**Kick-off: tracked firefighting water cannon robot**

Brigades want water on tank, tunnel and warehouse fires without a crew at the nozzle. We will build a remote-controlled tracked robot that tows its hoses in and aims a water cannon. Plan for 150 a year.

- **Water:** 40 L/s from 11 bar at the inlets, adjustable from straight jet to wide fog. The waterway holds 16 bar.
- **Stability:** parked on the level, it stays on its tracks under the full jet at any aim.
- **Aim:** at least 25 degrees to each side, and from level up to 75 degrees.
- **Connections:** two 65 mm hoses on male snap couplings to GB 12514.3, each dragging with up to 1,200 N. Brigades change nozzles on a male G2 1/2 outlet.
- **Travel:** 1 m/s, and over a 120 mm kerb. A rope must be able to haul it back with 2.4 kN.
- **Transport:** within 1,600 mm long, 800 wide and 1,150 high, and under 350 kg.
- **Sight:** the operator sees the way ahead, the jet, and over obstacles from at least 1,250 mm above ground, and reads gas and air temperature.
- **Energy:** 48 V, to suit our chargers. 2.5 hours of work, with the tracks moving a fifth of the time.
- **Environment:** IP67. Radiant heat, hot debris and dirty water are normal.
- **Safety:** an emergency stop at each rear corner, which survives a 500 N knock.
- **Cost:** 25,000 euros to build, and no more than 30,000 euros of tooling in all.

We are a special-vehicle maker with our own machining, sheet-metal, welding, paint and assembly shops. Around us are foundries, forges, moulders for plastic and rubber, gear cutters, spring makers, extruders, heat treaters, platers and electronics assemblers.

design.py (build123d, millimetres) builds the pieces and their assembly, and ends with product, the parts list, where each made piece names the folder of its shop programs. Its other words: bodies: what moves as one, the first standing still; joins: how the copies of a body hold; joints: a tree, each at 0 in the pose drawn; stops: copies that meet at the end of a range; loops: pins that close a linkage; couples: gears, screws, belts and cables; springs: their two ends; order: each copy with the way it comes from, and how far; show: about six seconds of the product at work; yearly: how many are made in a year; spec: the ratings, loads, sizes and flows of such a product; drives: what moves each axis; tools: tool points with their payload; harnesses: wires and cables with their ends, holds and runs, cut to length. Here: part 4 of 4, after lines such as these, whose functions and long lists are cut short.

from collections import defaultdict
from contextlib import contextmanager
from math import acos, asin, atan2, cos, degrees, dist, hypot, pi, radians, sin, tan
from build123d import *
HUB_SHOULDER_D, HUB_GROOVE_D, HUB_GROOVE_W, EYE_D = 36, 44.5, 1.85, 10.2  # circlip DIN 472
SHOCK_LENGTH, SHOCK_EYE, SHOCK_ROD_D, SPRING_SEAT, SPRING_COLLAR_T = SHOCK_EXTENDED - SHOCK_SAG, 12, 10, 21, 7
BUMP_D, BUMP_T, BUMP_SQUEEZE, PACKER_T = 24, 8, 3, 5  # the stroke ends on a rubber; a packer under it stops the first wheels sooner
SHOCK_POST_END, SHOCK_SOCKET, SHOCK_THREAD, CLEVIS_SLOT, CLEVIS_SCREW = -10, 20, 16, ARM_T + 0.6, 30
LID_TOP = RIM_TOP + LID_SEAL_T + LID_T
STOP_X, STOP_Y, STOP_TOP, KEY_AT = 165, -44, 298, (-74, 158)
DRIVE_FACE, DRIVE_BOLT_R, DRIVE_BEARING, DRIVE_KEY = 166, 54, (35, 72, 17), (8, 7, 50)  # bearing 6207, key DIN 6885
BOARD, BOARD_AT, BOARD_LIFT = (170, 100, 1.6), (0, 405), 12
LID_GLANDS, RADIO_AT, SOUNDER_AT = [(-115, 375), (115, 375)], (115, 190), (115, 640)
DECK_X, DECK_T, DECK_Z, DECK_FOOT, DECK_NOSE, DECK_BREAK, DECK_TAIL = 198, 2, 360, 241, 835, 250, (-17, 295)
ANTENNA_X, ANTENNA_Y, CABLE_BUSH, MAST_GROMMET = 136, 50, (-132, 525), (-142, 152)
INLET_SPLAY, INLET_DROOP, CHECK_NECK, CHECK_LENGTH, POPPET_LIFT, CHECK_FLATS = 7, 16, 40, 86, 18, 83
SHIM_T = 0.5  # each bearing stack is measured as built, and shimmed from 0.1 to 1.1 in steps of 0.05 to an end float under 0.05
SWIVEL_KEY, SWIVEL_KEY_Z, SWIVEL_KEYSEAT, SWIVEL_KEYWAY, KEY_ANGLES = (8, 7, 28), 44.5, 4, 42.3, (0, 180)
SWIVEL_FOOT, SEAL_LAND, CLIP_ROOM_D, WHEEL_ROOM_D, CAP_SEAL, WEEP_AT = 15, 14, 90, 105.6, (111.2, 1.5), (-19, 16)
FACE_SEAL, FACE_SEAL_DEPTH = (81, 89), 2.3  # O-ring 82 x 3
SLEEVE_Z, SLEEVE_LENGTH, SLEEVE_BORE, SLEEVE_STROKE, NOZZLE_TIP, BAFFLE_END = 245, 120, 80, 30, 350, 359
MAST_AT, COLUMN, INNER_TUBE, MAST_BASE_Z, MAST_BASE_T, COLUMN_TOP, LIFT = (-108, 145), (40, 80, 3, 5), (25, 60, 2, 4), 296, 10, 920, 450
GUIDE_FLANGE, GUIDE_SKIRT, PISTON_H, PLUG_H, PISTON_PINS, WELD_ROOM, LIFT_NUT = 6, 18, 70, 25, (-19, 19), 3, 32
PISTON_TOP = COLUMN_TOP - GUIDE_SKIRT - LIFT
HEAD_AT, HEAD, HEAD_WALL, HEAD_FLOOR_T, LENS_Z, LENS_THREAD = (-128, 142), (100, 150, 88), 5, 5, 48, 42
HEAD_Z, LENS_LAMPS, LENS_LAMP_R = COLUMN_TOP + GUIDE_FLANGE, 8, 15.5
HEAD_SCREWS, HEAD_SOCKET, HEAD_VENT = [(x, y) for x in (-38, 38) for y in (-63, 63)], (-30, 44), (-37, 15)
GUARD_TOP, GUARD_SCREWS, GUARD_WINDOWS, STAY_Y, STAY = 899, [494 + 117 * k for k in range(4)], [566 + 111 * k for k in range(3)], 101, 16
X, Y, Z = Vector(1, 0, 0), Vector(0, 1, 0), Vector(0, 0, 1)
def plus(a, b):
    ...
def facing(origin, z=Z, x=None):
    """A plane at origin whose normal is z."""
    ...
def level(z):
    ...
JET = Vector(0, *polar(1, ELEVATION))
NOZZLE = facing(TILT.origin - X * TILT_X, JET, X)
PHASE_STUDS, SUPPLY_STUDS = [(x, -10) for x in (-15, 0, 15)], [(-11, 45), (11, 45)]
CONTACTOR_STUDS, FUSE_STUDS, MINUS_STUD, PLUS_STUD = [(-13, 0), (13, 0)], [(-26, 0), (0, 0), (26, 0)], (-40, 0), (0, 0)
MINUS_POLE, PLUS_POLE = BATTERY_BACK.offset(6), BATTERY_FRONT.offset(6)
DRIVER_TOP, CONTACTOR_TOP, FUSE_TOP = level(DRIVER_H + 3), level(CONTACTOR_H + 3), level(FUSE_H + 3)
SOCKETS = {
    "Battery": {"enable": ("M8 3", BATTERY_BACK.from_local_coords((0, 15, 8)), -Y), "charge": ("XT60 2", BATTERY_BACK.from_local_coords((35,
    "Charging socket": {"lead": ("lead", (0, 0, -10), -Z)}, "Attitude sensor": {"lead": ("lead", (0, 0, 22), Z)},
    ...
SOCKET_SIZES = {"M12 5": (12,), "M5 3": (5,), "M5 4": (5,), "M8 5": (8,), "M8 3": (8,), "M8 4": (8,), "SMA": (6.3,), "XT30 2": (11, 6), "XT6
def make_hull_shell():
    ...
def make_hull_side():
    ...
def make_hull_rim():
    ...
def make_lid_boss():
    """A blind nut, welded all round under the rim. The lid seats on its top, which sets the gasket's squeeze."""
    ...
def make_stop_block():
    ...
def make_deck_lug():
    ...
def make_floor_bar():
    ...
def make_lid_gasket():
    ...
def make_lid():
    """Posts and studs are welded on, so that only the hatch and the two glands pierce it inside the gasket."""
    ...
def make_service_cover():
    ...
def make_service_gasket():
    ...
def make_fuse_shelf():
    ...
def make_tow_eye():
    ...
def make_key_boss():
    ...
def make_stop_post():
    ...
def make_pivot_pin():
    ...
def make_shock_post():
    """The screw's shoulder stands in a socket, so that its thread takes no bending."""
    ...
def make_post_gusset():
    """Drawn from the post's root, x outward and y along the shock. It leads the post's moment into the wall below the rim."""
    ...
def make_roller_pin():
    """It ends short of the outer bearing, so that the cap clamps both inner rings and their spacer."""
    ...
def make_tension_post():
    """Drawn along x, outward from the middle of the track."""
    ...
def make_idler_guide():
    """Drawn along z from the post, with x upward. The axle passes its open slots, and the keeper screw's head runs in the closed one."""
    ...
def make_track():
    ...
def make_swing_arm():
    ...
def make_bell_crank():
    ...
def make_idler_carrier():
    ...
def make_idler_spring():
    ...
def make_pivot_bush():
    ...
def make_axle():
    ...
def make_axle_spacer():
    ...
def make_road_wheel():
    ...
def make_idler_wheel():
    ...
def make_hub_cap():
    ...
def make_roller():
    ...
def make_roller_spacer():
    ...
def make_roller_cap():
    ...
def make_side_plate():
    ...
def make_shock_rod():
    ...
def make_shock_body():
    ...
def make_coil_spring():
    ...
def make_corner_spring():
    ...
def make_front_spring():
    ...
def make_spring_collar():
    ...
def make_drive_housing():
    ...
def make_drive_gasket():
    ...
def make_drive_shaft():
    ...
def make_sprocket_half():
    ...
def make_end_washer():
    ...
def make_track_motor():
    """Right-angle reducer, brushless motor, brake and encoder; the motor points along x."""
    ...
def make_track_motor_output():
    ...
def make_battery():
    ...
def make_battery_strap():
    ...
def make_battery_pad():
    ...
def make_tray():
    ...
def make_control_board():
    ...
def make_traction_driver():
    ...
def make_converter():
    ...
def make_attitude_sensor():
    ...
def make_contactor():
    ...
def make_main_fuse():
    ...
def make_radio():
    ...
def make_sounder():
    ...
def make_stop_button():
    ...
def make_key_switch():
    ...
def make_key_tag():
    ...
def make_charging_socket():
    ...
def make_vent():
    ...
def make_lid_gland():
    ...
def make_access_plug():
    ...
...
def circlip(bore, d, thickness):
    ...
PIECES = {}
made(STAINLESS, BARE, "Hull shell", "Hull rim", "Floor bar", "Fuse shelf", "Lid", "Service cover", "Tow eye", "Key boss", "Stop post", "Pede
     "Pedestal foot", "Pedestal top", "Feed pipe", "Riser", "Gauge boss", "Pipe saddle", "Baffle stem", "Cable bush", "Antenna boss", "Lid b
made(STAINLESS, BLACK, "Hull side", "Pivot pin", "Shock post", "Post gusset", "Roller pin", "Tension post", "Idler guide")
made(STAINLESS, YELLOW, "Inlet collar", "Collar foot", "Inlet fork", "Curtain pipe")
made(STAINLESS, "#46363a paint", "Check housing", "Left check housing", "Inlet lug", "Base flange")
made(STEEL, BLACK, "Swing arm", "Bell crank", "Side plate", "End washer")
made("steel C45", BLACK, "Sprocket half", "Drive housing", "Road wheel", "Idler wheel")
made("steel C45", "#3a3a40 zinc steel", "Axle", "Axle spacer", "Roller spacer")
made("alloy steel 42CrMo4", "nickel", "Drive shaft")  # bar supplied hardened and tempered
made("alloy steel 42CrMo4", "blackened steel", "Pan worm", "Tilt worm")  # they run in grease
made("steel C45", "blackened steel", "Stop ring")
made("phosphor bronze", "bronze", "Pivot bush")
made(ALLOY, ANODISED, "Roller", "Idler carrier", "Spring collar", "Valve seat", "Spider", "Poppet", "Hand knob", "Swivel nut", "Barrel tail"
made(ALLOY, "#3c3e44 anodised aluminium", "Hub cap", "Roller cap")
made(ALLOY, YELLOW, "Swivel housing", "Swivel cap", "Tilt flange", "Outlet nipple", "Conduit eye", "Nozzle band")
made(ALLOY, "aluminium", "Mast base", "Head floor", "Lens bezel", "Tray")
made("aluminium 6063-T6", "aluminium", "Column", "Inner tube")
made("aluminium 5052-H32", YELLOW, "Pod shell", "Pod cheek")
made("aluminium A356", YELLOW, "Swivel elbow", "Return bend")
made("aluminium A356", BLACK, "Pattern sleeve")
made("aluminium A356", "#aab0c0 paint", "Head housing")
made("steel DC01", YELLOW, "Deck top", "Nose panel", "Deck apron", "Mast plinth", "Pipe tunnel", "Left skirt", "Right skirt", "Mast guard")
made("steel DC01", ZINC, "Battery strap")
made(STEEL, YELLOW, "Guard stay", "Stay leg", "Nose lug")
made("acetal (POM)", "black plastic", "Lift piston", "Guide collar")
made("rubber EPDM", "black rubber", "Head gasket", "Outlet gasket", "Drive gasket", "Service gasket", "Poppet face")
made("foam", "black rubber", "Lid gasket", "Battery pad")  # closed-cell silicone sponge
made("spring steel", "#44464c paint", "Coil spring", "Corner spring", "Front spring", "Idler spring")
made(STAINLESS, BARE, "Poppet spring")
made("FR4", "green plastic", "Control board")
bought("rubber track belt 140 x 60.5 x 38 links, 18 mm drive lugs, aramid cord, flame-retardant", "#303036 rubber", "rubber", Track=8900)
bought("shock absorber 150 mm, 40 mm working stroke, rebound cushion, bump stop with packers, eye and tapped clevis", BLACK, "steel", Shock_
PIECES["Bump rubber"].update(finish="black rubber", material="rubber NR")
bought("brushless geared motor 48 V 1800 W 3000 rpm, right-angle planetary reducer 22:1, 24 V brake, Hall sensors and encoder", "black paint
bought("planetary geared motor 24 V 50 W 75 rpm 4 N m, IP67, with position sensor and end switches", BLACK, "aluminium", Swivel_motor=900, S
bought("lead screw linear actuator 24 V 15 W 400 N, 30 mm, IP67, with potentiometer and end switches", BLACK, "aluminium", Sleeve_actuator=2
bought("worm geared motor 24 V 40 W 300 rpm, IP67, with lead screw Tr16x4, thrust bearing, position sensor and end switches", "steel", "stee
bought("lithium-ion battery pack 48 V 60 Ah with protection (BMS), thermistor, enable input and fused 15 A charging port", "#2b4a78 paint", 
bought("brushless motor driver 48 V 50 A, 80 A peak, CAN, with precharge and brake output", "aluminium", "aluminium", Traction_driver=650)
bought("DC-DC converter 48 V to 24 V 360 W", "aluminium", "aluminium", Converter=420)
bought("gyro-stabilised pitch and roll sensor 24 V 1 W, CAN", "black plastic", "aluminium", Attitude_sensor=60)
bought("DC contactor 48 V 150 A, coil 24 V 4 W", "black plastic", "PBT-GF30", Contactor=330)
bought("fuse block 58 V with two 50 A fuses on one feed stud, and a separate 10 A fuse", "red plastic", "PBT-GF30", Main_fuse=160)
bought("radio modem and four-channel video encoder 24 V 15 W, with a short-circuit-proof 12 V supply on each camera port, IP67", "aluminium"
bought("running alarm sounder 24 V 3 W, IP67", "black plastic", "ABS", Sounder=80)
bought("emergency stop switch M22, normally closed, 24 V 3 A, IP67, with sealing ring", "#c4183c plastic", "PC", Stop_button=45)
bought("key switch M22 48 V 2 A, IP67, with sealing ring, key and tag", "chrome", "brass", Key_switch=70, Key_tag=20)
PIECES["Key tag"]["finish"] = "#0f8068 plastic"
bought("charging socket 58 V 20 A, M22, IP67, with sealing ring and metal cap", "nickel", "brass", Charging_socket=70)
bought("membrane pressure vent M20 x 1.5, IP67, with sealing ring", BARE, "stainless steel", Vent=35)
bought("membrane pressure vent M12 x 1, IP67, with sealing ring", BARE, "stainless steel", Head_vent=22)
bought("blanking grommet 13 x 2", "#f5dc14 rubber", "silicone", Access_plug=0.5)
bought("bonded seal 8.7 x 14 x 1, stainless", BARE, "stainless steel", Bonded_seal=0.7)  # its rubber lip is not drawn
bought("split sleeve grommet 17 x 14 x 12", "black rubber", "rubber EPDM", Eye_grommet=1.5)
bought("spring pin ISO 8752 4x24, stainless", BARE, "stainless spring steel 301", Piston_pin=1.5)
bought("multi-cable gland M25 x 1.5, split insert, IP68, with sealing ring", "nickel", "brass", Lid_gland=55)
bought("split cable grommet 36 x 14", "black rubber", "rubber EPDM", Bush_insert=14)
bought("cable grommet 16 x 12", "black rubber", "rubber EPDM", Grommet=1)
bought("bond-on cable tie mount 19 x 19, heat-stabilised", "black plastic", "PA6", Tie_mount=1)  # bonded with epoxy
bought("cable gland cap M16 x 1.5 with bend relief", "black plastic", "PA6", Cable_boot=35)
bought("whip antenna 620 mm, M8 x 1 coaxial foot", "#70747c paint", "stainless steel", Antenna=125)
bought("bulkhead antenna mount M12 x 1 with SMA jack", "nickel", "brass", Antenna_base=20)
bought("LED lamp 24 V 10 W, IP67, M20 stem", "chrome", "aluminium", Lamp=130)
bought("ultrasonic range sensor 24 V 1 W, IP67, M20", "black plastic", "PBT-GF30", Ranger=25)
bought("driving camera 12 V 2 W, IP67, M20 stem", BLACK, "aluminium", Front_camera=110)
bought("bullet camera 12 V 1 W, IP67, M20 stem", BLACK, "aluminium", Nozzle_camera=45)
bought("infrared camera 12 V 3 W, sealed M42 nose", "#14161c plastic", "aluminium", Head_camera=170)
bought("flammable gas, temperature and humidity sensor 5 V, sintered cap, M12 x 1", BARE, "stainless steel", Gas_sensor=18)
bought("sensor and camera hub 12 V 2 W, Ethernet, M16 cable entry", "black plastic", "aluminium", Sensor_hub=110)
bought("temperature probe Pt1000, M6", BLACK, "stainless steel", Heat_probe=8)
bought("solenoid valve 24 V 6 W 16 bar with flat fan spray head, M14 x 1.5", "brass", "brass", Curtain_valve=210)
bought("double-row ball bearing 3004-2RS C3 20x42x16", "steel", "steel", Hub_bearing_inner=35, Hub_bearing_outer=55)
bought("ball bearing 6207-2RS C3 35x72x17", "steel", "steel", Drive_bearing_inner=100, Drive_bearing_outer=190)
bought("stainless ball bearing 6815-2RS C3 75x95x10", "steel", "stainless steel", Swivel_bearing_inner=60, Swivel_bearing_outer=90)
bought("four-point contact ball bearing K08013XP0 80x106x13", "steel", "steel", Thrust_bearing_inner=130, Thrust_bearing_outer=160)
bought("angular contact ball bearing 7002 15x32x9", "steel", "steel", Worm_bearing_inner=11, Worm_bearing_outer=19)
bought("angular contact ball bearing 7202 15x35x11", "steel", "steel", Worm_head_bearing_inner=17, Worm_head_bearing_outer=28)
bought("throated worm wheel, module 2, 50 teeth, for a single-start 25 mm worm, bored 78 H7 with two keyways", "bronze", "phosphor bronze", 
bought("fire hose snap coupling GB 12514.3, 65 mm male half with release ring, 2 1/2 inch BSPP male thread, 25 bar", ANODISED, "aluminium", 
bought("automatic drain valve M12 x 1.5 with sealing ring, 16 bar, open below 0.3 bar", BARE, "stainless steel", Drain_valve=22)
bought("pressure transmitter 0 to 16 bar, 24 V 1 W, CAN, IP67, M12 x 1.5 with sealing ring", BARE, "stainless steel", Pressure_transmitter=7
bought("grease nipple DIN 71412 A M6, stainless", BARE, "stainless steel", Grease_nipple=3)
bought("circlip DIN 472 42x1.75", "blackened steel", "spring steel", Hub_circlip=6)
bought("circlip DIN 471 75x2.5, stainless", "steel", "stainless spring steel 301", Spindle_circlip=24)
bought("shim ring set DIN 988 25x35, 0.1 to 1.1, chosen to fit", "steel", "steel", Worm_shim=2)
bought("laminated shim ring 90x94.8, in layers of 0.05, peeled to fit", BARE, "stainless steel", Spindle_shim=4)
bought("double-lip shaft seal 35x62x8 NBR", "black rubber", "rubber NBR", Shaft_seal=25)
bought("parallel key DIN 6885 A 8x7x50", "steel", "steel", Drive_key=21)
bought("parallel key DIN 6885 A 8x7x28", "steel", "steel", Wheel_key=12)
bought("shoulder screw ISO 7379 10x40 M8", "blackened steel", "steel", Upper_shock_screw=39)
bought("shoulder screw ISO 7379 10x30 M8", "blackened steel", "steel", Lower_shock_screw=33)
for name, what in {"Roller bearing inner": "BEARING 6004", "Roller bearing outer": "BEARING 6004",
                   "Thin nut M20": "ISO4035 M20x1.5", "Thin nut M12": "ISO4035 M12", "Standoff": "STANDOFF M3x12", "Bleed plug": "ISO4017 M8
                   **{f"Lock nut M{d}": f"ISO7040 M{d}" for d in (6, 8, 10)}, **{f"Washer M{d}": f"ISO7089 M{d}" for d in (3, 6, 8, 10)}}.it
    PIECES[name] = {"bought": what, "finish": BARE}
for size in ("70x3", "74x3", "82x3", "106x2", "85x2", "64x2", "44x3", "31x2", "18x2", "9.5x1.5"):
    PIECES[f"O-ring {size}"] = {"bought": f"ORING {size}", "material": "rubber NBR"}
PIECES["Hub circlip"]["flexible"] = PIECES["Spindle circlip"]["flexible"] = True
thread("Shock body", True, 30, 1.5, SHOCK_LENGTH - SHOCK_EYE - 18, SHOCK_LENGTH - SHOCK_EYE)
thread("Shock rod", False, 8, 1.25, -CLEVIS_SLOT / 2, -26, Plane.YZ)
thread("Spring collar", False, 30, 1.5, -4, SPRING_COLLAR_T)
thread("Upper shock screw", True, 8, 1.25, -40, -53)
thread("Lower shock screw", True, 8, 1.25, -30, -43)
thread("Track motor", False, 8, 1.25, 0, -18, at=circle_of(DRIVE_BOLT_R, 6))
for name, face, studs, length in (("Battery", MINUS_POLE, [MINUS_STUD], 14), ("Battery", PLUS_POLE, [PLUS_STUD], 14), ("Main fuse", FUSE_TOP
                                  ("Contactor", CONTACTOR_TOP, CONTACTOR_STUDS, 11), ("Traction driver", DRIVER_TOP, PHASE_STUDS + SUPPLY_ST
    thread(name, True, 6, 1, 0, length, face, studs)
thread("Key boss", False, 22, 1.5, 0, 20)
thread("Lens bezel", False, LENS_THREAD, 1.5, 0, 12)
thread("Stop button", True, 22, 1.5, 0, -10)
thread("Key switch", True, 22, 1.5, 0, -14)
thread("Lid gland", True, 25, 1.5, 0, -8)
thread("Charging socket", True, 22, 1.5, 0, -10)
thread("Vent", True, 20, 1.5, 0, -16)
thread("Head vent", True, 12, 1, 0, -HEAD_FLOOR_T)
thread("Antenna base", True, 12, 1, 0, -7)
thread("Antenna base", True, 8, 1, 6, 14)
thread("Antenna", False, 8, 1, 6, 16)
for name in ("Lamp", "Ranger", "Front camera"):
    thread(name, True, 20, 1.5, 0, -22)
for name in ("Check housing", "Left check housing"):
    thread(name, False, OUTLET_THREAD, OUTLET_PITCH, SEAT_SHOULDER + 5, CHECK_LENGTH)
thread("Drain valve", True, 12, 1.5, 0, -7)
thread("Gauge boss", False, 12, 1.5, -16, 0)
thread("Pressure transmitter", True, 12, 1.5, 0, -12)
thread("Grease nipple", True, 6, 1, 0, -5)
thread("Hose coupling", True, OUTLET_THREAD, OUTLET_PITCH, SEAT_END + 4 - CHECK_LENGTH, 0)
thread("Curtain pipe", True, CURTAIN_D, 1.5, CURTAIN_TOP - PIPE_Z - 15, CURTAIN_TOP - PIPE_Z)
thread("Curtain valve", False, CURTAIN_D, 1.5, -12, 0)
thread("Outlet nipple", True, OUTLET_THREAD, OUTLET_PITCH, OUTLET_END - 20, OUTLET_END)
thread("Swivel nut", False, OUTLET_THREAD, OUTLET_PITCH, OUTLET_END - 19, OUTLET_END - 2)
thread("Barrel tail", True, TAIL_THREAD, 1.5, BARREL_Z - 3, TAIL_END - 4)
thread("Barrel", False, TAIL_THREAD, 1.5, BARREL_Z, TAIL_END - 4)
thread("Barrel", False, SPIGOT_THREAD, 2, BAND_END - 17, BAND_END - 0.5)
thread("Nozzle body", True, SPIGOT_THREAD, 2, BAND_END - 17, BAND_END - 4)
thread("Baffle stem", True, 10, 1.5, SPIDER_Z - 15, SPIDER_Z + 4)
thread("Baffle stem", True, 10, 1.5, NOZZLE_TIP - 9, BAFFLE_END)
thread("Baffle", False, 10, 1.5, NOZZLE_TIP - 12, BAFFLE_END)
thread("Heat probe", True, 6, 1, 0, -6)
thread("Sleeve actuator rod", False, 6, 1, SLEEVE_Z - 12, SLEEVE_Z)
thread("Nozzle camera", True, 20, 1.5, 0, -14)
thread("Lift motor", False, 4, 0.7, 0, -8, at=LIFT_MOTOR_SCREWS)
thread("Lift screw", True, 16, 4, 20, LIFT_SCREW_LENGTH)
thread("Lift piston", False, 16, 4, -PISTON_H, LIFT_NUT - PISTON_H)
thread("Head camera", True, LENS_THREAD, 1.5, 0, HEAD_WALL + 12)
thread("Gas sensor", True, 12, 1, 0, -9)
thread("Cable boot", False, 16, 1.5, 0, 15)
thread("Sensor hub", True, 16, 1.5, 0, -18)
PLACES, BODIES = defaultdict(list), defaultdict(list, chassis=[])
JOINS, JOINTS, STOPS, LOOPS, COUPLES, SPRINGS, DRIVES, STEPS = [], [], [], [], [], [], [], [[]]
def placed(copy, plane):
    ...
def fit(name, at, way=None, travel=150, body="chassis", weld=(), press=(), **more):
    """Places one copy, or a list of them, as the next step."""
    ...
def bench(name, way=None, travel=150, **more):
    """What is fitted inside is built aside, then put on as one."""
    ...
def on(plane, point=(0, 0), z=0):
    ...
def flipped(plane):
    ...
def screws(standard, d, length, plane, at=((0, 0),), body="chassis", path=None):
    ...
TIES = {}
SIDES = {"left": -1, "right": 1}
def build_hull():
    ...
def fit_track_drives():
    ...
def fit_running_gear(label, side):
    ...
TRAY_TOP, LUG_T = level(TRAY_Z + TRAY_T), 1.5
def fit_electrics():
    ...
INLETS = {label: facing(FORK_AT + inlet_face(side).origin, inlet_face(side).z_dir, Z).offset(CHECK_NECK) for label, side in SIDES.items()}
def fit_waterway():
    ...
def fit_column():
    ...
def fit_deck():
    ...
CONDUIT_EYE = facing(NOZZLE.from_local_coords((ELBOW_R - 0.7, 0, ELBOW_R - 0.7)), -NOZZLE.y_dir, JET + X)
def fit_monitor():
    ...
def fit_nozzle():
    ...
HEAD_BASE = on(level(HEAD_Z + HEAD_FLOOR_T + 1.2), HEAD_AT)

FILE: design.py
def fit_mast():
    floor, piston_top = on(level(HEAD_Z), HEAD_AT), on(level(PISTON_TOP), MAST_AT)
    with bench("inner mast", Z, 560):
        tube = fit("Inner tube", piston_top, body="mast")
        plate = fit("Head floor", floor, Z, body="mast", weld=[tube])
        collar = fit("Guide collar", Pos(*MAST_AT, COLUMN_TOP), -Z, 500)
        piston = fit("Lift piston", piston_top, -Z, 40, "mast")
        fit("Piston pin", [facing(piston_top.from_local_coords((-12, y, PLUG_H / 2)), X) for y in PISTON_PINS], X, 40, "mast", press=[tube])
    for way in (Y, -Y):
        wall = facing(Vector(*MAST_AT, COLUMN_TOP - GUIDE_SKIRT / 2) + way * COLUMN[1] / 2, way)
        fit("Washer M3", wall, way, 10)
        screws("ISO7380", 3, 10, wall.offset(0.5))
    with bench("hub", Z, 40):
        fit("Sensor hub", on(floor, HEAD_SOCKET, HEAD_FLOOR_T), body="mast")
        fit("O-ring 18x2", on(floor, HEAD_SOCKET, HEAD_FLOOR_T + 0.75), -Z, 25, "mast")
    fit("Head vent", flipped(on(floor, HEAD_VENT)), -Z, 10, "mast")
    fit("Cable boot", flipped(on(floor, HEAD_SOCKET)), -Z, 20, "mast")
    fit("Head gasket", floor.offset(HEAD_FLOOR_T - 0.15), Z, 40, "mast")
    with bench("head", Z):
        fit("Head housing", HEAD_BASE, body="mast")
        for label, way in (("front", Y), ("rear", -Y)):
            wall = facing(HEAD_BASE.origin + Z * LENS_Z + way * HEAD[1] / 2, way)
            with bench(f"{label} head camera", path=[-way * 25, -Z * 90]):
                fit("Head camera", wall.offset(-HEAD_WALL), body="mast")
                fit("O-ring 44x3", wall.offset(-HEAD_WALL - FACE_SEAL_DEPTH / 2), way, 25, "mast")
            fit("Lens bezel", wall, way, 30, "mast")
        fit("Gas sensor", HEAD_BASE.offset(HEAD[2]), Z, 20, "mast")
    for x, y in HEAD_SCREWS:
        screws("ISO4762", 4, 16, flipped(floor), [(x, y)], "mast", [-Z * 25, Vector(0, -y)])
    fit("Mast guard", Plane.XY, -X)
    screws("ISO7380", 4, 10, facing((-DECK_X, STAY_Y, 0), -X, Z), [(z, 0) for z in GUARD_SCREWS])
    STOPS.extend([{"joint": "lift", "at": 0, "between": [plate, collar]}, {"joint": "lift", "at": LIFT, "between": [piston, collar]}])
    COUPLES.append({"follows": "lift screw", "drive": "lift", "ratio": -360 / 4, "between": ["Lift screw-1", piston]})


build_hull()
fit_track_drives()
for side_name, side_sign in SIDES.items():
    fit_running_gear(side_name, side_sign)
fit_electrics()
fit_waterway()
fit_column()
fit_deck()
fit_monitor()
fit_nozzle()
fit_mast()

# ---------------------------------------------------------------- wiring

# Sockets of the control board: what each serves, its place, and its nets from pin 1 on
BOARD_PLUGS = {
    "J1": ("supply", 11, -42, "GND VIN"),
    **{ref: (name.lower(), x, y, f"{name}_A {name}_B {name}_REF GND {name}_POS") for ref, name, x, y in
       (("J2", "PAN", -74, -22), ("J3", "TILT", -74, 22), ("J4", "SLEEVE", -64, 0), ("J5", "LIFT", 74, -20))},
    "J6": ("valve", -64, -38, "VALVE+ VALVE"), "J7": ("probe", -64, 38, "PROBE GND"),
    "J8": ("lamps", 64, 0, "LAMP_L+ LAMP LAMP_R+ LAMP"), "J9": ("rangers", 74, 22, "RANGE+ GND RANGE_L RANGE+ GND RANGE_R"),
    "J10": ("sounder", 64, 38, "HORN+ HORN"), "J11": ("radio", 64, -36, "RADIO+ GND CANH CANL"),
    "J12": ("stops", -26, -42, "STOP+ LOOP LOOP RUN"), "J13": ("coil", -12, -42, "RUN ARM"),
    "J14": ("left bus", -42, -42, "RUN GND CANH CANL"), "J15": ("right bus", 37, -42, "RUN GND CANH CANL"),
    "J17": ("pressure", 48, 24, "GAUGE+ GND CANH CANL"), "J18": ("attitude", 0, -4, "LOGIC+ GND CANH CANL")}
HARNESSES = []

# Rails:
#   48 V battery, enabled by the key switch: contactor, then a 50 A fuse and 16 mm2 for each traction driver at 42 A; 10 A fuse, converter at 8 A
#   the socket in the stern charges it through its own fused port: 15 A, four hours
#   VIN, 24 V 15 A from the converter, feeds the control board: 10.3 A running, 13.3 A with all four small motors stalled.
#   There VM passes the stop relay (6.5 A). Every other 24 V lead has a self-resetting fuse of its own (load, rating):
#     STOP+ 1.4 and RADIO+ 1.2 with the cameras, 2.6 A each; LAMP_L+ and LAMP_R+ 0.42, 0.75 A; VALVE+ 0.25, 0.5 A; HORN+ 0.13, RANGE+ 0.08 and GAUGE+ 0.04, 0.3 A each.
#     All but the first two also pass 3.9 ohms: a dead short takes 5.5 A for under a second, which the converter has to spare
#   LOGIC+ stays in the hull: a 0.3 A fuse, the attitude sensor, and the regulator for +3V3. Outside sensors reach +3V3 and the controller through resistors only
# Drivers and inputs:
#   track motors: phases, Hall sensors, encoder and brake on their traction drivers, which take CAN and the brakes' 24 V from J14 and J15
#   pan, tilt, sleeve and lift motors with their position sensors: one DRV8871 each, J2 to J5
#   curtain valve J6, lamps J8, sounder J10, contactor coil J13: low-side MOSFETs. Heat probe J7, range sensors J9: analogue inputs
#   pressure transmitter J17 and attitude sensor J18, on the CAN bus: the controller adds the moments of the jet, the slope and the hoses' drag (by the traction
#     drivers' torque) about the last road wheels, and keeps them under 500 N m, against 640 of the robot's weight. Parked on the level, the full 1.8 kN jet (10 bar)
#     is free from 25 degrees up, and the hull squats 5 degrees. Lower, the sleeve closes from fog as far as the pressure allows. If the jet rears the hull by over 6 degrees,
#     the controller stops the tracks, opens to fog, raises the nozzle and warns the pump's crew. Frozen under a full level jet, the robot sits back on its sprockets
#   both stop buttons, J12: in series with the contactor's coil, the stop relay and the brakes, so that either cuts every drive and lets the brakes close
#   cameras and the head's sensor hub: 12 V and data from the radio, which takes 24 V and CAN from J11
COLOURS = ["brown", "blue", "white", "black", "grey", "pink", "green", "yellow", "violet"]
CAMERA_NETS = ["+12V", "GND", "DATA+", "DATA-"]


def plug(copy, label=None, **more):
    choices = SOCKETS[copy.rsplit("-", 1)[0]]
    kind, mouth, out = choices[label or next(iter(choices))]
    mouth = placed(copy, facing(mouth, out))
    return {"on": copy, "by": kind, "at": mouth.origin, "out": mouth.z_dir, "row": mouth.x_dir, **({"keyed": "label and length"} if kind in SOCKET_SIZES else {}), **more}


def board_plug(ref, **more):
    return {"board": "Control board-1", "ref": ref, "keyed": "label and length", **more}


def lug(copy, face, stud, out, stack=0):
    seat = placed(copy, on(face, stud, LUG_T * stack))
    return {"on": copy, "by": "ring M6", "at": seat.origin, "out": Vector(out).normalized(), "row": seat.z_dir}


def tie(name, bundle):
    copy, base = TIES[name]
    return {"tie": copy, "at": base.offset(4.6 + bundle / 2).origin, "along": base.x_dir}


def ties(name, count, bundle):
    return {f"t{k}": tie(f"{name} {k}", bundle) for k in range(1, count + 1)}


def gland(number):
    return {"by": f"Lid gland-{number}", "at": (*LID_GLANDS[number - 1], LID_TOP + 8), "along": Z}


def breakout(side):
    return {"at": (62 * side, 335, 200), "along": -Y}


def service_loop(side):
    """Slack between the board and a gland, which lets the lid rise 250 mm before anything is unplugged."""
    return covered("tape", "loop", 340, (66 * side, 285, 218), (104 * side, 252, 226), (148 * side, 282, 216), (142 * side, 335, 196), "gland")


def harness(name, after, ends, runs, holds=None, **conductors):
    HARNESSES.append({"name": name, "after": after, "ends": ends, "holds": holds or {}, "runs": runs, **conductors})


def board_nets(ref, first=1, count=None):
    return list(enumerate(BOARD_PLUGS[ref][3].split(), 1))[first - 1:][:count]


def wires(start, end, nets, size, amps):
    return [[net, f"{start}.{pin}", f"{end}.{k + 1}", f"{size} {COLOURS[k]}", amps if k < 2 else 0.02] for k, (pin, net) in enumerate(nets)]


def cable(kind, start, end, nets, amps):
    nets = list(nets)
    return {"kind": f"{len(nets)}x{kind}", "from": start, "to": end, "cores": [[net, str(pin), str(k + 1), COLOURS[k], amps if k < 2 else 0.02] for k, (pin, net) in enumerate(nets)]}


def covered(cover, *via):
    return {"via": list(via), "cover": cover}


def wire_hull():
    after = TIES["key 3"][0]

    def strap(name, net, size, amps, start, end, *way, holds=None):
        harness(name, after, {"a": start, "b": end}, [["a", *way, "b"]], holds, wires=[[net, "a.1", "b.1", size, amps]])

    strap("Battery lead", "BAT+", "25 mm2 silicone red", 84, lug("Battery-1", PLUS_POLE, PLUS_STUD, (0.5, 0, 1)), lug("Contactor-1", CONTACTOR_TOP, CONTACTOR_STUDS[1], (-0.6, -1)), 80, (38, 746, 227))
    strap("Fuse link", "DRIVE+", "25 mm2 silicone red", 84, lug("Contactor-1", CONTACTOR_TOP, CONTACTOR_STUDS[0], -X), lug("Main fuse-1", FUSE_TOP, FUSE_STUDS[2], X), 54)
    for k, (label, side) in enumerate(SIDES.items()):
        driver, motor, title, bus = f"Traction driver-{k + 1}", f"Track motor-{k + 1}", label.capitalize(), f"J{14 + k}"
        inward = (-0.7 * side, 1)  # keeps the leads off the edges of the battery's straps
        strap(f"{title} plus", f"{label.upper()}+", "16 mm2 silicone red", 42, lug("Main fuse-1", FUSE_TOP, FUSE_STUDS[k], -Y), lug(driver, DRIVER_TOP, SUPPLY_STUDS[1], inward),
              107, "t1", 101, "t2", *([260, (-25, 500, 227), (40, 478, 205), (115, 465, 172)] if k else [180, (-60, 500, 229), (-62, 474, 210), (-92, 466, 176)]), holds=ties(label, 2, 7.6))
        strap(f"{title} minus", "BAT-", "16 mm2 silicone black", 42, lug("Battery-1", MINUS_POLE, MINUS_STUD, (side, 0, -0.6), k),
              lug(driver, DRIVER_TOP, SUPPLY_STUDS[0], inward), 168 if k else 114, (90 * side, 476, 168))
        studs = {phase: placed(driver, on(DRIVER_TOP, stud)).origin for phase, stud in zip("UVW", PHASE_STUDS)}
        harness(f"{title} phases", after, {"motor": plug(motor, "phases", row=X), "driver": {**lug(driver, DRIVER_TOP, PHASE_STUDS[1], -Y), "pins": studs}}, [["motor", 82, "driver"]],
                wires=[[phase, f"motor.{n + 1}", f"driver.{phase}", f"10 mm2 silicone {COLOURS[n]}", 42] for n, phase in enumerate(studs)])
        harness(f"{title} sensors", after, {"motor": plug(motor, "sensors"), "driver": plug(driver, "sensors")}, [covered("sleeve", "motor", 150 + 12 * side, (45 * side, 290, 125), (90 * side, 300, 105), "driver")],
                wires=wires("motor", "driver", enumerate("BRAKE+ BRAKE- +5V GND HALL_U HALL_V HALL_W ENC_A ENC_B".split(), 1), "AWG26", 0.5))
        harness(f"{title} bus", after, {bus: board_plug(bus), "driver": plug(driver, "bus")}, [covered("twisted", bus, 195, (50 * side, 400, 190), (110 * side, 415, 200), "driver")],
                wires=wires(bus, "driver", board_nets(bus), "AWG22", 0.6))
    strap("Auxiliary link", "BAT+", "AWG16 silicone red", 8, lug("Battery-1", PLUS_POLE, PLUS_STUD, (1, 0, -1), 1), plug("Main fuse-1", "feed"), 70, (18, 762, 178))
    harness("Converter feed", after, {"fuse": plug("Main fuse-1", "aux"), "minus": lug("Battery-1", MINUS_POLE, MINUS_STUD, Z, 2), "in": plug("Converter-1", "in")},
            [["fuse", 120, "t1", 101, "t2", 355, (-16, 490, 226), (-18, 300, 205), "in"], ["minus", 285, (-25, 400, 200), (-22, 290, 190), "in"]], ties("aux", 2, 2.9),
            wires=[["AUX+", "fuse.1", "in.2", "AWG16 silicone red", 8], ["BAT-", "minus.1", "in.1", "AWG16 silicone black", 8]])
    harness("Board feed", after, {"J1": board_plug("J1"), "out": plug("Converter-1", "out")}, [covered("twisted", "J1", 190, (16, 340, 175), (16, 280, 180), "out")],
            wires=[["GND", "J1.1", "out.1", "AWG16 silicone black", 10.3], ["VIN", "J1.2", "out.2", "AWG16 silicone red", 10.3]])
    harness("Attitude", after, {"J18": board_plug("J18"), "sensor": plug("Attitude sensor-1")}, [covered("twisted", "J18", 125, (0, 363, 160), "sensor")],
            wires=wires("J18", "sensor", board_nets("J18"), "AWG24", 0.04))
    harness("Contactor coil", after, {"J13": board_plug("J13"), "coil": plug("Contactor-1")}, [covered("twisted", "J13", 285, (-8, 375, 170), (40, 490, 226), "t2", 101, "t1", 110, "coil")], ties("coil", 2, 3.2),
            wires=wires("J13", "coil", board_nets("J13"), "AWG22", 0.17))
    harness("Stop loop", after, {"J12": board_plug("J12"), "left": plug("Stop button-1"), "right": plug("Stop button-2")},
            [covered("sleeve", "J12", 245, (-10, 320, 210), "t1", 85, "t2", 122, "t3"),
             *(covered("sleeve", "t3", 285 - 20 * side, (70 * side, -40, 212), (140 * side, STOP_Y, 210), label) for label, side in SIDES.items())],
            ties("stop", 3, 5),
            wires=wires("J12", "left", board_nets("J12", 1, 2), "AWG22", 1.4) + wires("J12", "right", board_nets("J12", 3), "AWG22", 1.4))
    harness("Charging lead", after, {"socket": plug("Charging socket-1"), "port": plug("Battery-1", "charge")},
            [covered("sleeve", "port", 290, "t1", 85, "t2", 122, "t3", 140, (30, -50, 150), (50, -68, 150), "socket")], ties("charge", 3, 7),
            wires=[["CHARGE+", "socket.1", "port.1", "AWG14 silicone red", 15], ["CHARGE-", "socket.2", "port.2", "AWG14 silicone black", 15]])
    harness("Key", after, {"key": plug("Key switch-1"), "enable": plug("Battery-1")}, [covered("sleeve", "enable", 268, "t1", 85, "t2", 122, "t3", 140, (-45, -68, 162), "key")],
            ties("key", 3, 4), wires=wires("key", "enable", enumerate(["KEY", "ENABLE"], 1), "AWG22", 0.05))


def wire_monitor():
    nozzle = lambda *p: NOZZLE.from_local_coords(p)
    tails = {"J2": 122, "J3": 158, "J4": 138, "J6": 110, "J7": 170}
    units = {"pan": plug("Swivel motor-1"), "tilt": plug("Swivel motor-2"), "sleeve": plug("Sleeve actuator-1"), "valve": plug("Curtain valve-1"),
             "probe": plug("Heat probe-1"), "camera": plug("Nozzle camera-1"), "radio": plug("Radio-1", "nozzle")}
    harness("Monitor", TIES["key 3"][0], {**{ref: board_plug(ref, fitted_in_place=True) for ref in tails}, **units},
            [*([ref, length, "loop"] for ref, length in tails.items()), service_loop(-1), covered("spiral", "gland", 205, (-125, 450, 312), "bush"),
             ["radio", 125, "lid", 320, (0, 378, 255), (-75, 400, 275), (-110, 480, 285), "bush"],
             ["bush", 385, (-128, 470, 440), (-118, 410, 468), (-80, 372, 470), "pan"],
             ["bush", 585, (-128, 480, 450), (-118, 415, 482), (-70, 385, 500), (20, 420, 545), "tilt"],
             covered("conduit 10", "bush", 315, (-134, 565, 441), (-128, 565, 510), (-115, 508, 550), "valve"),
             covered("conduit 10", "bush", 510, (-136, 587, 402), (-110, 700, 375), (-30, 733, 390), (38, 688, 450), "eye"),
             ["eye", 615, nozzle(35, -55, 52), nozzle(-5, -72, 62), nozzle(-55, -35, 78), nozzle(-72, 39, 114), nozzle(-87, 112, 169), nozzle(-92, 146, 249), nozzle(-92, 115, 325), "probe"],
             ["eye", 195, nozzle(52, -30, 75), nozzle(52, 10, 98), nozzle(28, 55, 90), "sleeve"],
             ["eye", 250, nozzle(52, -35, 78), nozzle(54, 10, 102), nozzle(28, 60, 102), nozzle(14, 88, 135), "camera"]],
            {"loop": breakout(-1), "gland": gland(1), "lid": tie("nozzle", 4), "bush": {"by": "Bush insert-1", "at": (*CABLE_BUSH, DECK_Z + 2), "along": Z},
             "eye": {"by": "Eye grommet-1", "at": CONDUIT_EYE.origin, "along": CONDUIT_EYE.z_dir}},
            cables=[cable("0.34 robot cable", "J2", "pan", board_nets("J2"), 2.1), cable("0.34 robot cable", "J3", "tilt", board_nets("J3"), 2.1),
                    cable("0.14 robot cable", "J4", "sleeve", board_nets("J4"), 0.63), cable("0.25 cable", "J6", "valve", board_nets("J6"), 0.25),
                    cable("0.14 robot cable", "J7", "probe", board_nets("J7"), 0.01), cable("0.14 twisted-pair robot cable", "radio", "camera", enumerate(CAMERA_NETS, 1), 0.1)])

def wire_deck():
    tails = {"J5": 124, "J8": 138, "J9": 158, "J10": 170, "J11": 112, "J17": 150}
    front = {"lamp L": ("Lamp-1", 265), "ranger L": ("Ranger-1", 215), "camera": ("Front camera-1", 188), "ranger R": ("Ranger-2", 192), "lamp R": ("Lamp-2", 222)}
    units = {"lift": plug("Lift motor-1"), "sounder": plug("Sounder-1"), "pressure": plug("Pressure transmitter-1"), "bus": plug("Radio-1", "bus"), "radio": plug("Radio-1", "front")}
    harness("Deck", TIES["key 3"][0], {**{ref: board_plug(ref, fitted_in_place=True) for ref in tails}, **units, **{end: plug(copy) for end, (copy, _) in front.items()}},
            [*([ref, length, "loop"] for ref, length in tails.items()), service_loop(1),
             ["gland", 135, (120, 345, 305), "bus"], ["gland", 140, (95, 358, 300), "lid", 170, (0, 350, 255), (-70, 352, 266), "lift"],
             covered("spiral", "gland", 185, (125, 415, 305), "side"), ["radio", 238, "side"], ["side", 120, "sounder"], ["side", 280, (120, 580, 320), (40, 650, 325), "pressure"], covered("spiral", "side", 195, (90, 578, 272), "nose"),
             *(["nose", length, (30, 678, 282), end] for end, (_, length) in front.items())],
            {"loop": breakout(1), "gland": gland(2), "lid": tie("lift", 5.6), "side": tie("side", 12), "nose": tie("nose", 12)},
            cables=[cable("0.34 cable", "J5", "lift", board_nets("J5"), 1.7), cable("0.25 cable", "J10", "sounder", board_nets("J10"), 0.13),
                    cable("0.25 twisted-pair cable", "J11", "bus", board_nets("J11"), 1.2), cable("0.14 screened cable", "radio", "camera", enumerate(CAMERA_NETS, 1), 0.17),
                    cable("0.14 twisted-pair cable", "J17", "pressure", board_nets("J17"), 0.04),
                    *(cable("0.25 cable", "J8", f"lamp {s}", board_nets("J8", 1 + 2 * k, 2), 0.42) for k, s in enumerate("LR")),
                    *(cable("0.25 cable", "J9", f"ranger {s}", board_nets("J9", 1 + 3 * k, 3), 0.04) for k, s in enumerate("LR"))])
    for k, (label, way) in enumerate((("left", [350, (-150, 45, 258), (-90, 80, 258), (0, 92, 255), (68, 88, 264)]), ("right", [170, (120, 46, 256), (88, 58, 254), (105, 80, 256)]))):
        harness(f"{label.capitalize()} antenna", "Sounder-1", {"radio": plug("Radio-1", label), "foot": plug(f"Antenna base-{k + 1}")}, [["foot", *way, "radio"]],
                cables=[{"kind": "coax RG316", "d": 2.5, "from": "radio", "to": "foot"}])
    harness("Mast", "@column", {"radio": plug("Radio-1", "head"), "hub": plug("Sensor hub-1", "terminals", after="Sensor hub-1", pitch=1.5)},
            [["radio", 66, "head", 365, (0, 322, 255), (-55, 280, 285), (-130, 215, 320), (*MAST_GROMMET, DECK_Z), "column 1", 146, "column 2", 146, "column 3", 146, "column 4", 130, (-154, 126, 890), "stay"],
             covered("braid", "stay", 670, (-172, 101, 620), (-165, 144, 565), (-158, 186, 620), "boot"), ["boot", 24, "hub"]],
            {**{name: tie(name, 4.4) for name in ("head", "column 1", "column 2", "column 3", "column 4", "stay")},
             "boot": {"by": "Cable boot-1", "at": (*plus(HEAD_AT, HEAD_SOCKET), HEAD_Z - 39), "along": Z}},
            cables=[cable("0.14 screened robot cable", "radio", "hub", enumerate(CAMERA_NETS, 1), 0.7)])
    for label, unit, nets in (("front", "Head camera-1", CAMERA_NETS), ("rear", "Head camera-2", CAMERA_NETS), ("gas", "Gas sensor-1", ["+5V", "GND", "SDA", "SCL"])):
        harness(f"Head {label}", "Cable boot-1", {"hub": plug("Sensor hub-1", label), "unit": plug(unit)}, [covered("twisted", "hub", 108, "unit")],
                wires=wires("hub", "unit", enumerate(nets, 1), "AWG28", 0.25))


wire_hull()
wire_monitor()
wire_deck()

# ---------------------------------------------------------------- the product


def copies(name, piece):
    return [at * piece for at in PLACES[name]]


if __name__ == "__main__":
    assembly = Compound(children=[
        *copies("Hull shell", make_hull_shell()),  # Hull shell
        *copies("Floor bar", make_floor_bar()),  # Floor bar
        *copies("Stop block", make_stop_block()),  # Stop block
        *copies("Fuse shelf", make_fuse_shelf()),  # Fuse shelf
        *copies("Hull side", make_hull_side()),  # Hull side
        *copies("Pivot pin", make_pivot_pin()),  # Pivot pin
        *copies("Shock post", make_shock_post()),  # Shock post
        *copies("Roller pin", make_roller_pin()),  # Roller pin
        *copies("Post gusset", make_post_gusset()),  # Post gusset
        *copies("Tension post", make_tension_post()),  # Tension post
        *copies("Idler guide", make_idler_guide()),  # Idler guide
        *copies("Hull rim", make_hull_rim()),  # Hull rim
        *copies("Lid boss", make_lid_boss()),  # Lid boss
        *copies("Deck lug", make_deck_lug()),  # Deck lug
        *copies("Tow eye", make_tow_eye()),  # Tow eye
        *copies("Key boss", make_key_boss()),  # Key boss
        *copies("Stop post", make_stop_post()),  # Stop post
        *copies("Vent", make_vent()),  # Vent
        *copies("Thin nut M20", nut(20, 30, 10)),  # Thin nut M20
        *copies("Drive housing", make_drive_housing()),  # Drive housing
        *copies("Drive shaft", make_drive_shaft()),  # Drive shaft
        *copies("Drive bearing inner", ring(35, 47, 17)),  # Drive bearing inner
        *copies("Drive bearing outer", ring(47.1, 72, 17)),  # Drive bearing outer
        *copies("Drive key", parallel_key(*DRIVE_KEY)),  # Drive key
        *copies("Shaft seal", ring(34.6, 62, 8)),  # Shaft seal
        *copies("Drive gasket", make_drive_gasket()),  # Drive gasket
        *copies("Track motor", make_track_motor()),  # Track motor
        *copies("Track motor output", make_track_motor_output()),  # Track motor output
        *copies("Bonded seal", ring(8.7, 14, 1)),  # Bonded seal
        *copies("Cap screw M8x55", screw("ISO4762", 8, 55)),  # Cap screw M8x55
        *copies("Sprocket half", make_sprocket_half()),  # Sprocket half
        *copies("Idler carrier", make_idler_carrier()),  # Idler carrier
        *copies("Hub bearing inner", ring(20, 27, 16)),  # Hub bearing inner
        *copies("Hub bearing outer", ring(27.1, 42, 16)),  # Hub bearing outer
        *copies("Hub circlip", circlip(HUB_SHOULDER_D, HUB_GROOVE_D, 1.75)),  # Hub circlip
        *copies("Axle", make_axle()),  # Axle
        *copies("Idler wheel", make_idler_wheel()),  # Idler wheel
        *copies("Hub cap", make_hub_cap()),  # Hub cap
        *copies("Countersunk screw M10x25", screw("ISO10642", 10, 25)),  # Countersunk screw M10x25
        *copies("Idler spring", make_idler_spring()),  # Idler spring
        *copies("Cap screw M6x12", screw("ISO4762", 6, 12)),  # Cap screw M6x12
        *copies("Bolt M12x50", screw("ISO4017", 12, 50)),  # Bolt M12x50
        *copies("Thin nut M12", nut(12, 18, 6)),  # Thin nut M12
        *copies("Swing arm", make_swing_arm()),  # Swing arm
        *copies("Pivot bush", make_pivot_bush()),  # Pivot bush
        *copies("Road wheel", make_road_wheel()),  # Road wheel
        *copies("Shock body", make_shock_body()),  # Shock body
        *copies("Shock rod", make_shock_rod()),  # Shock rod
        *copies("Bump rubber", ring(SHOCK_ROD_D, BUMP_D, BUMP_T)),  # Bump rubber
        *copies("Corner spring", make_corner_spring()),  # Corner spring
        *copies("Spring collar", make_spring_collar()),  # Spring collar
        *copies("Lower shock screw", shoulder_screw(CLEVIS_SCREW)),  # Lower shock screw
        *copies("Upper shock screw", shoulder_screw(40)),  # Upper shock screw
        *copies("Coil spring", make_coil_spring()),  # Coil spring
        *copies("Bell crank", make_bell_crank()),  # Bell crank
        *copies("Bump packer", ring(SHOCK_ROD_D, BUMP_D, PACKER_T)),  # Bump packer
        *copies("Front spring", make_front_spring()),  # Front spring
        *copies("Side plate", make_side_plate()),  # Side plate
        *copies("Button screw M10x20", screw("ISO7380", 10, 20)),  # Button screw M10x20
        *copies("Button screw M8x16", screw("ISO7380", 8, 16)),  # Button screw M8x16
        *copies("Roller", make_roller()),  # Roller
        *copies("Roller bearing inner", ring(20, 27, 12)),  # Roller bearing inner
        *copies("Roller bearing outer", ring(27.1, 42, 12)),  # Roller bearing outer
        *copies("Roller spacer", make_roller_spacer()),  # Roller spacer
        *copies("Roller cap", make_roller_cap()),  # Roller cap
        *copies("Track", make_track()),  # Track
        *copies("End washer", make_end_washer()),  # End washer
        *copies("Bolt M12x30", screw("ISO4017", 12, 30)),  # Bolt M12x30
        *copies("Axle spacer", make_axle_spacer()),  # Axle spacer
        *copies("Key switch", make_key_switch()),  # Key switch
        *copies("Key tag", make_key_tag()),  # Key tag
        *copies("Charging socket", make_charging_socket()),  # Charging socket
        *copies("Battery", make_battery()),  # Battery
        *copies("Battery pad", make_battery_pad()),  # Battery pad
        *copies("Battery strap", make_battery_strap()),  # Battery strap
        *copies("Tray", make_tray()),  # Tray
        *copies("Standoff", ring(3, 4.2, BOARD_LIFT)),  # Standoff
        *copies("Traction driver", make_traction_driver()),  # Traction driver
        *copies("Converter", make_converter()),  # Converter
        *copies("Attitude sensor", make_attitude_sensor()),  # Attitude sensor
        *copies("Cap screw M4x8", screw("ISO4762", 4, 8)),  # Cap screw M4x8
        *copies("Control board", make_control_board()),  # Control board
        *copies("Cap screw M3x8", screw("ISO4762", 3, 8)),  # Cap screw M3x8
        *copies("Cap screw M6x16", screw("ISO4762", 6, 16)),  # Cap screw M6x16
        *copies("Contactor", make_contactor()),  # Contactor
        *copies("Main fuse", make_main_fuse()),  # Main fuse
        *copies("Tie mount", make_tie_mount()),  # Tie mount
        *copies("Stop button", make_stop_button()),  # Stop button
        *copies("Lock nut M6", nut(6, 10, 5.2, 1.8)),  # Lock nut M6
        *copies("Lid gasket", make_lid_gasket()),  # Lid gasket
        *copies("Lid", make_lid()),  # Lid
        *copies("Weld stud M6", weld_stud(6, 16)),  # Weld stud M6
        *copies("Weld stud M8", weld_stud(8, 25)),  # Weld stud M8
        *copies("Weld stud M10", weld_stud(10, 25)),  # Weld stud M10
        *copies("Deck post", make_deck_post()),  # Deck post
        *copies("Mast spacer", make_mast_spacer()),  # Mast spacer
        *copies("Cap screw M8x20", screw("ISO4762", 8, 20)),  # Cap screw M8x20
        *copies("Lid gland", make_lid_gland()),  # Lid gland
        *copies("Radio", make_radio()),  # Radio
        *copies("Sounder", make_sounder()),  # Sounder
        *copies("Washer M6", ring(6.4, 12, 1.6)),  # Washer M6
        *copies("Service gasket", make_service_gasket()),  # Service gasket
        *copies("Service cover", make_service_cover()),  # Service cover
        *copies("Feed pipe", make_feed_pipe()),  # Feed pipe
        *copies("Riser", make_riser()),  # Riser
        *copies("Gauge boss", make_gauge_boss()),  # Gauge boss
        *copies("Curtain pipe", make_curtain_pipe()),  # Curtain pipe
        *copies("Pedestal top", make_pedestal_top()),  # Pedestal top
        *copies("Pedestal", make_pedestal()),  # Pedestal
        *copies("Pedestal foot", make_pedestal_foot()),  # Pedestal foot
        *copies("Pipe saddle", make_pipe_saddle()),  # Pipe saddle
        *copies("Inlet collar", make_inlet_collar()),  # Inlet collar
        *copies("Inlet fork", make_inlet_fork()),  # Inlet fork
        *copies("Collar foot", make_collar_foot()),  # Collar foot
        *copies("Left check housing", make_left_check_housing()),  # Left check housing
        *copies("Check housing", make_check_housing()),  # Check housing
        *copies("Inlet lug", make_inlet_lug()),  # Inlet lug
        *copies("Washer M10", ring(10.5, 20, 2)),  # Washer M10
        *copies("Lock nut M10", nut(10, 16, 8.4, 3)),  # Lock nut M10
        *copies("Washer M8", ring(8.4, 16, 1.6)),  # Washer M8
        *copies("Lock nut M8", nut(8, 13, 6.8, 2.4)),  # Lock nut M8
        *copies("Pressure transmitter", make_pressure_transmitter()),  # Pressure transmitter
        *copies("Spider", make_spider()),  # Spider
        *copies("Poppet spring", make_poppet_spring()),  # Poppet spring
        *copies("Poppet", make_poppet()),  # Poppet
        *copies("Poppet face", make_poppet_face()),  # Poppet face
        *copies("Valve seat", make_valve_seat()),  # Valve seat
        *copies("O-ring 64x2", o_ring(64, 2)),  # O-ring 64x2
        *copies("Outlet gasket", make_outlet_gasket()),  # Outlet gasket
        *copies("Hose coupling", make_hose_coupling()),  # Hose coupling
        *copies("Release ring", make_release_ring()),  # Release ring
        *copies("Bleed plug", screw("ISO4017", 8, 10)),  # Bleed plug
        *copies("Drain valve", make_drain_valve()),  # Drain valve
        *copies("Mast base", make_mast_base()),  # Mast base
        *copies("Column", make_column()),  # Column
        *copies("Lift motor", make_lift_motor()),  # Lift motor
        *copies("Lift screw", make_lift_screw()),  # Lift screw
        *copies("Cap screw M4x16", screw("ISO4762", 4, 16)),  # Cap screw M4x16
        *copies("Cap screw M6x20", screw("ISO4762", 6, 20)),  # Cap screw M6x20
        *copies("Deck top", make_deck_top()),  # Deck top
        *copies("Pipe tunnel", make_pipe_tunnel()),  # Pipe tunnel
        *copies("Deck apron", make_deck_apron()),  # Deck apron
        *copies("Mast plinth", make_mast_plinth()),  # Mast plinth
        *copies("Left skirt", make_left_skirt()),  # Left skirt
        *copies("Right skirt", make_right_skirt()),  # Right skirt
        *copies("Nose lug", make_nose_lug()),  # Nose lug
        *copies("Antenna boss", make_antenna_boss()),  # Antenna boss
        *copies("Cable bush", make_cable_bush()),  # Cable bush
        *copies("Grommet", make_grommet()),  # Grommet
        *copies("Guard stay", make_guard_stay()),  # Guard stay
        *copies("Stay leg", make_stay_leg()),  # Stay leg
        *copies("Antenna base", make_antenna_base()),  # Antenna base
        *copies("Nose panel", make_nose_panel()),  # Nose panel
        *copies("Lamp", make_lamp()),  # Lamp
        *copies("Ranger", make_ranger()),  # Ranger
        *copies("Front camera", make_front_camera()),  # Front camera
        *copies("Button screw M6x12", screw("ISO7380", 6, 12)),  # Button screw M6x12
        *copies("Access plug", make_access_plug()),  # Access plug
        *copies("Bush insert", make_bush_insert()),  # Bush insert
        *copies("Antenna", make_antenna()),  # Antenna
        *copies("Swivel elbow", make_swivel_elbow()),  # Swivel elbow
        *copies("Return bend", make_return_bend()),  # Return bend
        *copies("Tilt flange", make_tilt_flange()),  # Tilt flange
        *copies("O-ring 85x2", o_ring(85, 2)),  # O-ring 85x2
        *copies("Swivel cap", make_swivel_cap()),  # Swivel cap
        *copies("Thrust bearing inner", ring(80, 92, 13)),  # Thrust bearing inner
        *copies("Thrust bearing outer", ring(92.1, 106, 13)),  # Thrust bearing outer
        *copies("O-ring 106x2", o_ring(106, 2)),  # O-ring 106x2
        *copies("Wheel key", parallel_key(*SWIVEL_KEY)),  # Wheel key
        *copies("Stop ring", make_stop_ring()),  # Stop ring
        *copies("Worm wheel", make_worm_wheel()),  # Worm wheel
        *copies("Swivel bearing inner", ring(75, 86, 10)),  # Swivel bearing inner
        *copies("Swivel bearing outer", ring(86.1, 95, 10)),  # Swivel bearing outer
        *copies("Spindle circlip", circlip(72, 84, 2.5)),  # Spindle circlip
        *copies("O-ring 70x3", o_ring(70, 3)),  # O-ring 70x3
        *copies("Swivel housing", make_swivel_housing()),  # Swivel housing
        *copies("Worm bearing inner", ring(15, 20.4, 9)),  # Worm bearing inner
        *copies("Worm bearing outer", ring(20.5, 32, 9)),  # Worm bearing outer
        *copies("Spindle shim", ring(CLIP_ROOM_D, 94.8, SHIM_T)),  # Spindle shim
        *copies("Grease nipple", make_grease_nipple()),  # Grease nipple
        *copies("Button screw M6x20", screw("ISO7380", 6, 20)),  # Button screw M6x20
        *copies("O-ring 82x3", o_ring(82, 3)),  # O-ring 82x3
        *copies("Pan worm", make_pan_worm()),  # Pan worm
        *copies("O-ring 9.5x1.5", o_ring(9.5, 1.5)),  # O-ring 9.5x1.5
        *copies("Worm head bearing inner", ring(15, 22, 11)),  # Worm head bearing inner
        *copies("Worm head bearing outer", ring(22.1, 35, 11)),  # Worm head bearing outer
        *copies("Worm shim", ring(25, 34.9, SHIM_T)),  # Worm shim
        *copies("Swivel motor", make_swivel_motor()),  # Swivel motor
        *copies("Swivel motor output", make_swivel_motor_output()),  # Swivel motor output
        *copies("O-ring 31x2", o_ring(31, 2)),  # O-ring 31x2
        *copies("Cap screw M4x12", screw("ISO4762", 4, 12)),  # Cap screw M4x12
        *copies("Base flange", make_base_flange()),  # Base flange
        *copies("Countersunk screw M8x25", screw("ISO10642", 8, 25)),  # Countersunk screw M8x25
        *copies("Hand knob", make_hand_knob()),  # Hand knob
        *copies("Set screw M6x12", screw("ISO4026", 6, 12)),  # Set screw M6x12
        *copies("Outlet nipple", make_outlet_nipple()),  # Outlet nipple
        *copies("Conduit eye", make_conduit_eye()),  # Conduit eye
        *copies("Eye grommet", make_eye_grommet()),  # Eye grommet
        *copies("Tilt worm", make_tilt_worm()),  # Tilt worm
        *copies("Cap screw M8x25", screw("ISO4762", 8, 25)),  # Cap screw M8x25
        *copies("Curtain valve", make_curtain_valve()),  # Curtain valve
        *copies("Barrel tail", make_barrel_tail()),  # Barrel tail
        *copies("Swivel nut", make_swivel_nut()),  # Swivel nut
        *copies("Barrel", make_barrel()),  # Barrel
        *copies("Baffle stem", make_baffle_stem()),  # Baffle stem
        *copies("Nozzle band", make_nozzle_band()),  # Nozzle band
        *copies("Cap screw M4x20", screw("ISO4762", 4, 20)),  # Cap screw M4x20
        *copies("Nozzle body", make_nozzle_body()),  # Nozzle body
        *copies("O-ring 74x3", o_ring(74, 3)),  # O-ring 74x3
        *copies("Sleeve actuator", make_sleeve_actuator()),  # Sleeve actuator
        *copies("Sleeve actuator rod", make_sleeve_actuator_rod()),  # Sleeve actuator rod
        *copies("Nozzle camera", make_nozzle_camera()),  # Nozzle camera
        *copies("Pod shell", make_pod_shell()),  # Pod shell
        *copies("Pod cheek", make_pod_cheek()),  # Pod cheek
        *copies("Button screw M4x10", screw("ISO7380", 4, 10)),  # Button screw M4x10
        *copies("Pattern sleeve", make_pattern_sleeve()),  # Pattern sleeve
        *copies("Baffle", make_baffle()),  # Baffle
        *copies("Heat probe", make_heat_probe()),  # Heat probe
        *copies("Inner tube", make_inner_tube()),  # Inner tube
        *copies("Head floor", make_head_floor()),  # Head floor
        *copies("Guide collar", make_guide_collar()),  # Guide collar
        *copies("Lift piston", make_lift_piston()),  # Lift piston
        *copies("Piston pin", make_piston_pin()),  # Piston pin
        *copies("Washer M3", ring(3.2, 7, 0.5)),  # Washer M3
        *copies("Button screw M3x10", screw("ISO7380", 3, 10)),  # Button screw M3x10
        *copies("Sensor hub", make_sensor_hub()),  # Sensor hub
        *copies("O-ring 18x2", o_ring(18, 2)),  # O-ring 18x2
        *copies("Head vent", make_head_vent()),  # Head vent
        *copies("Cable boot", make_cable_boot()),  # Cable boot
        *copies("Head gasket", make_head_gasket()),  # Head gasket
        *copies("Head housing", make_head_housing()),  # Head housing
        *copies("Head camera", make_head_camera()),  # Head camera
        *copies("O-ring 44x3", o_ring(44, 3)),  # O-ring 44x3
        *copies("Lens bezel", make_lens_bezel()),  # Lens bezel
        *copies("Gas sensor", make_gas_sensor()),  # Gas sensor
        *copies("Mast guard", make_mast_guard()),  # Mast guard
    ])

product = {
    "name": "Tracked firefighting robot, 40 L/s",
    "yearly": 150,
    "pieces": PIECES, "bodies": BODIES, "joins": JOINS, "joints": JOINTS, "stops": STOPS, "loops": LOOPS, "couples": COUPLES,
    "springs": SPRINGS, "drives": DRIVES, "harnesses": HARNESSES, "order": STEPS[0],
    "tools": [{"on": "Baffle-1", "at": NOZZLE.offset(NOZZLE_TIP).origin, "payload_kg": 1.2}],  # the water in the nozzle
    "show": [{"move": {"left track": 540, "right track": 540}, "seconds": 1.5},
             {"move": {"lift": LIFT, "tilt": 45}, "seconds": 1.5},
             {"move": {"pan": 30, "tilt": 15, "pattern": SLEEVE_STROKE}, "seconds": 1},
             {"move": {"pan": -30, "tilt": -15, "pattern": 0}, "seconds": 1.5},
             {"move": {"pan": 0, "tilt": 0, "lift": 0}, "seconds": 1.5}],
    "spec": {"size": [1350, None, 1040], "grams": 297000, "volts": 48, "ip": 67, "run_hours": 2.5,
             "mates": [["Outlet nipple-1", "G2 1/2"]],
             "flows": [{"of": "water", "bar": 11, "in": face.offset(CHECK_LENGTH + 80).origin, "out": NOZZLE.from_local_coords((22, 0, NOZZLE_TIP - 20)),
                        "open": {f"{label} check valve": POPPET_LIFT}, "shut": {f"{label} check valve": 0}} for label, face in INLETS.items()],
             "loads": [{"on": "Nozzle body-1", "newtons": 1800, "way": -JET},  # the full jet's reaction, at the lowest aim that the controller gives it
                       *({"on": f"Hose coupling-{k}", "newtons": 1200, "way": -Y} for k in (1, 2)),
                       {"on": "Tow eye-1", "newtons": 2400, "way": -Y}, {"in": "Feed pipe-1", "bar": 16}]},
}
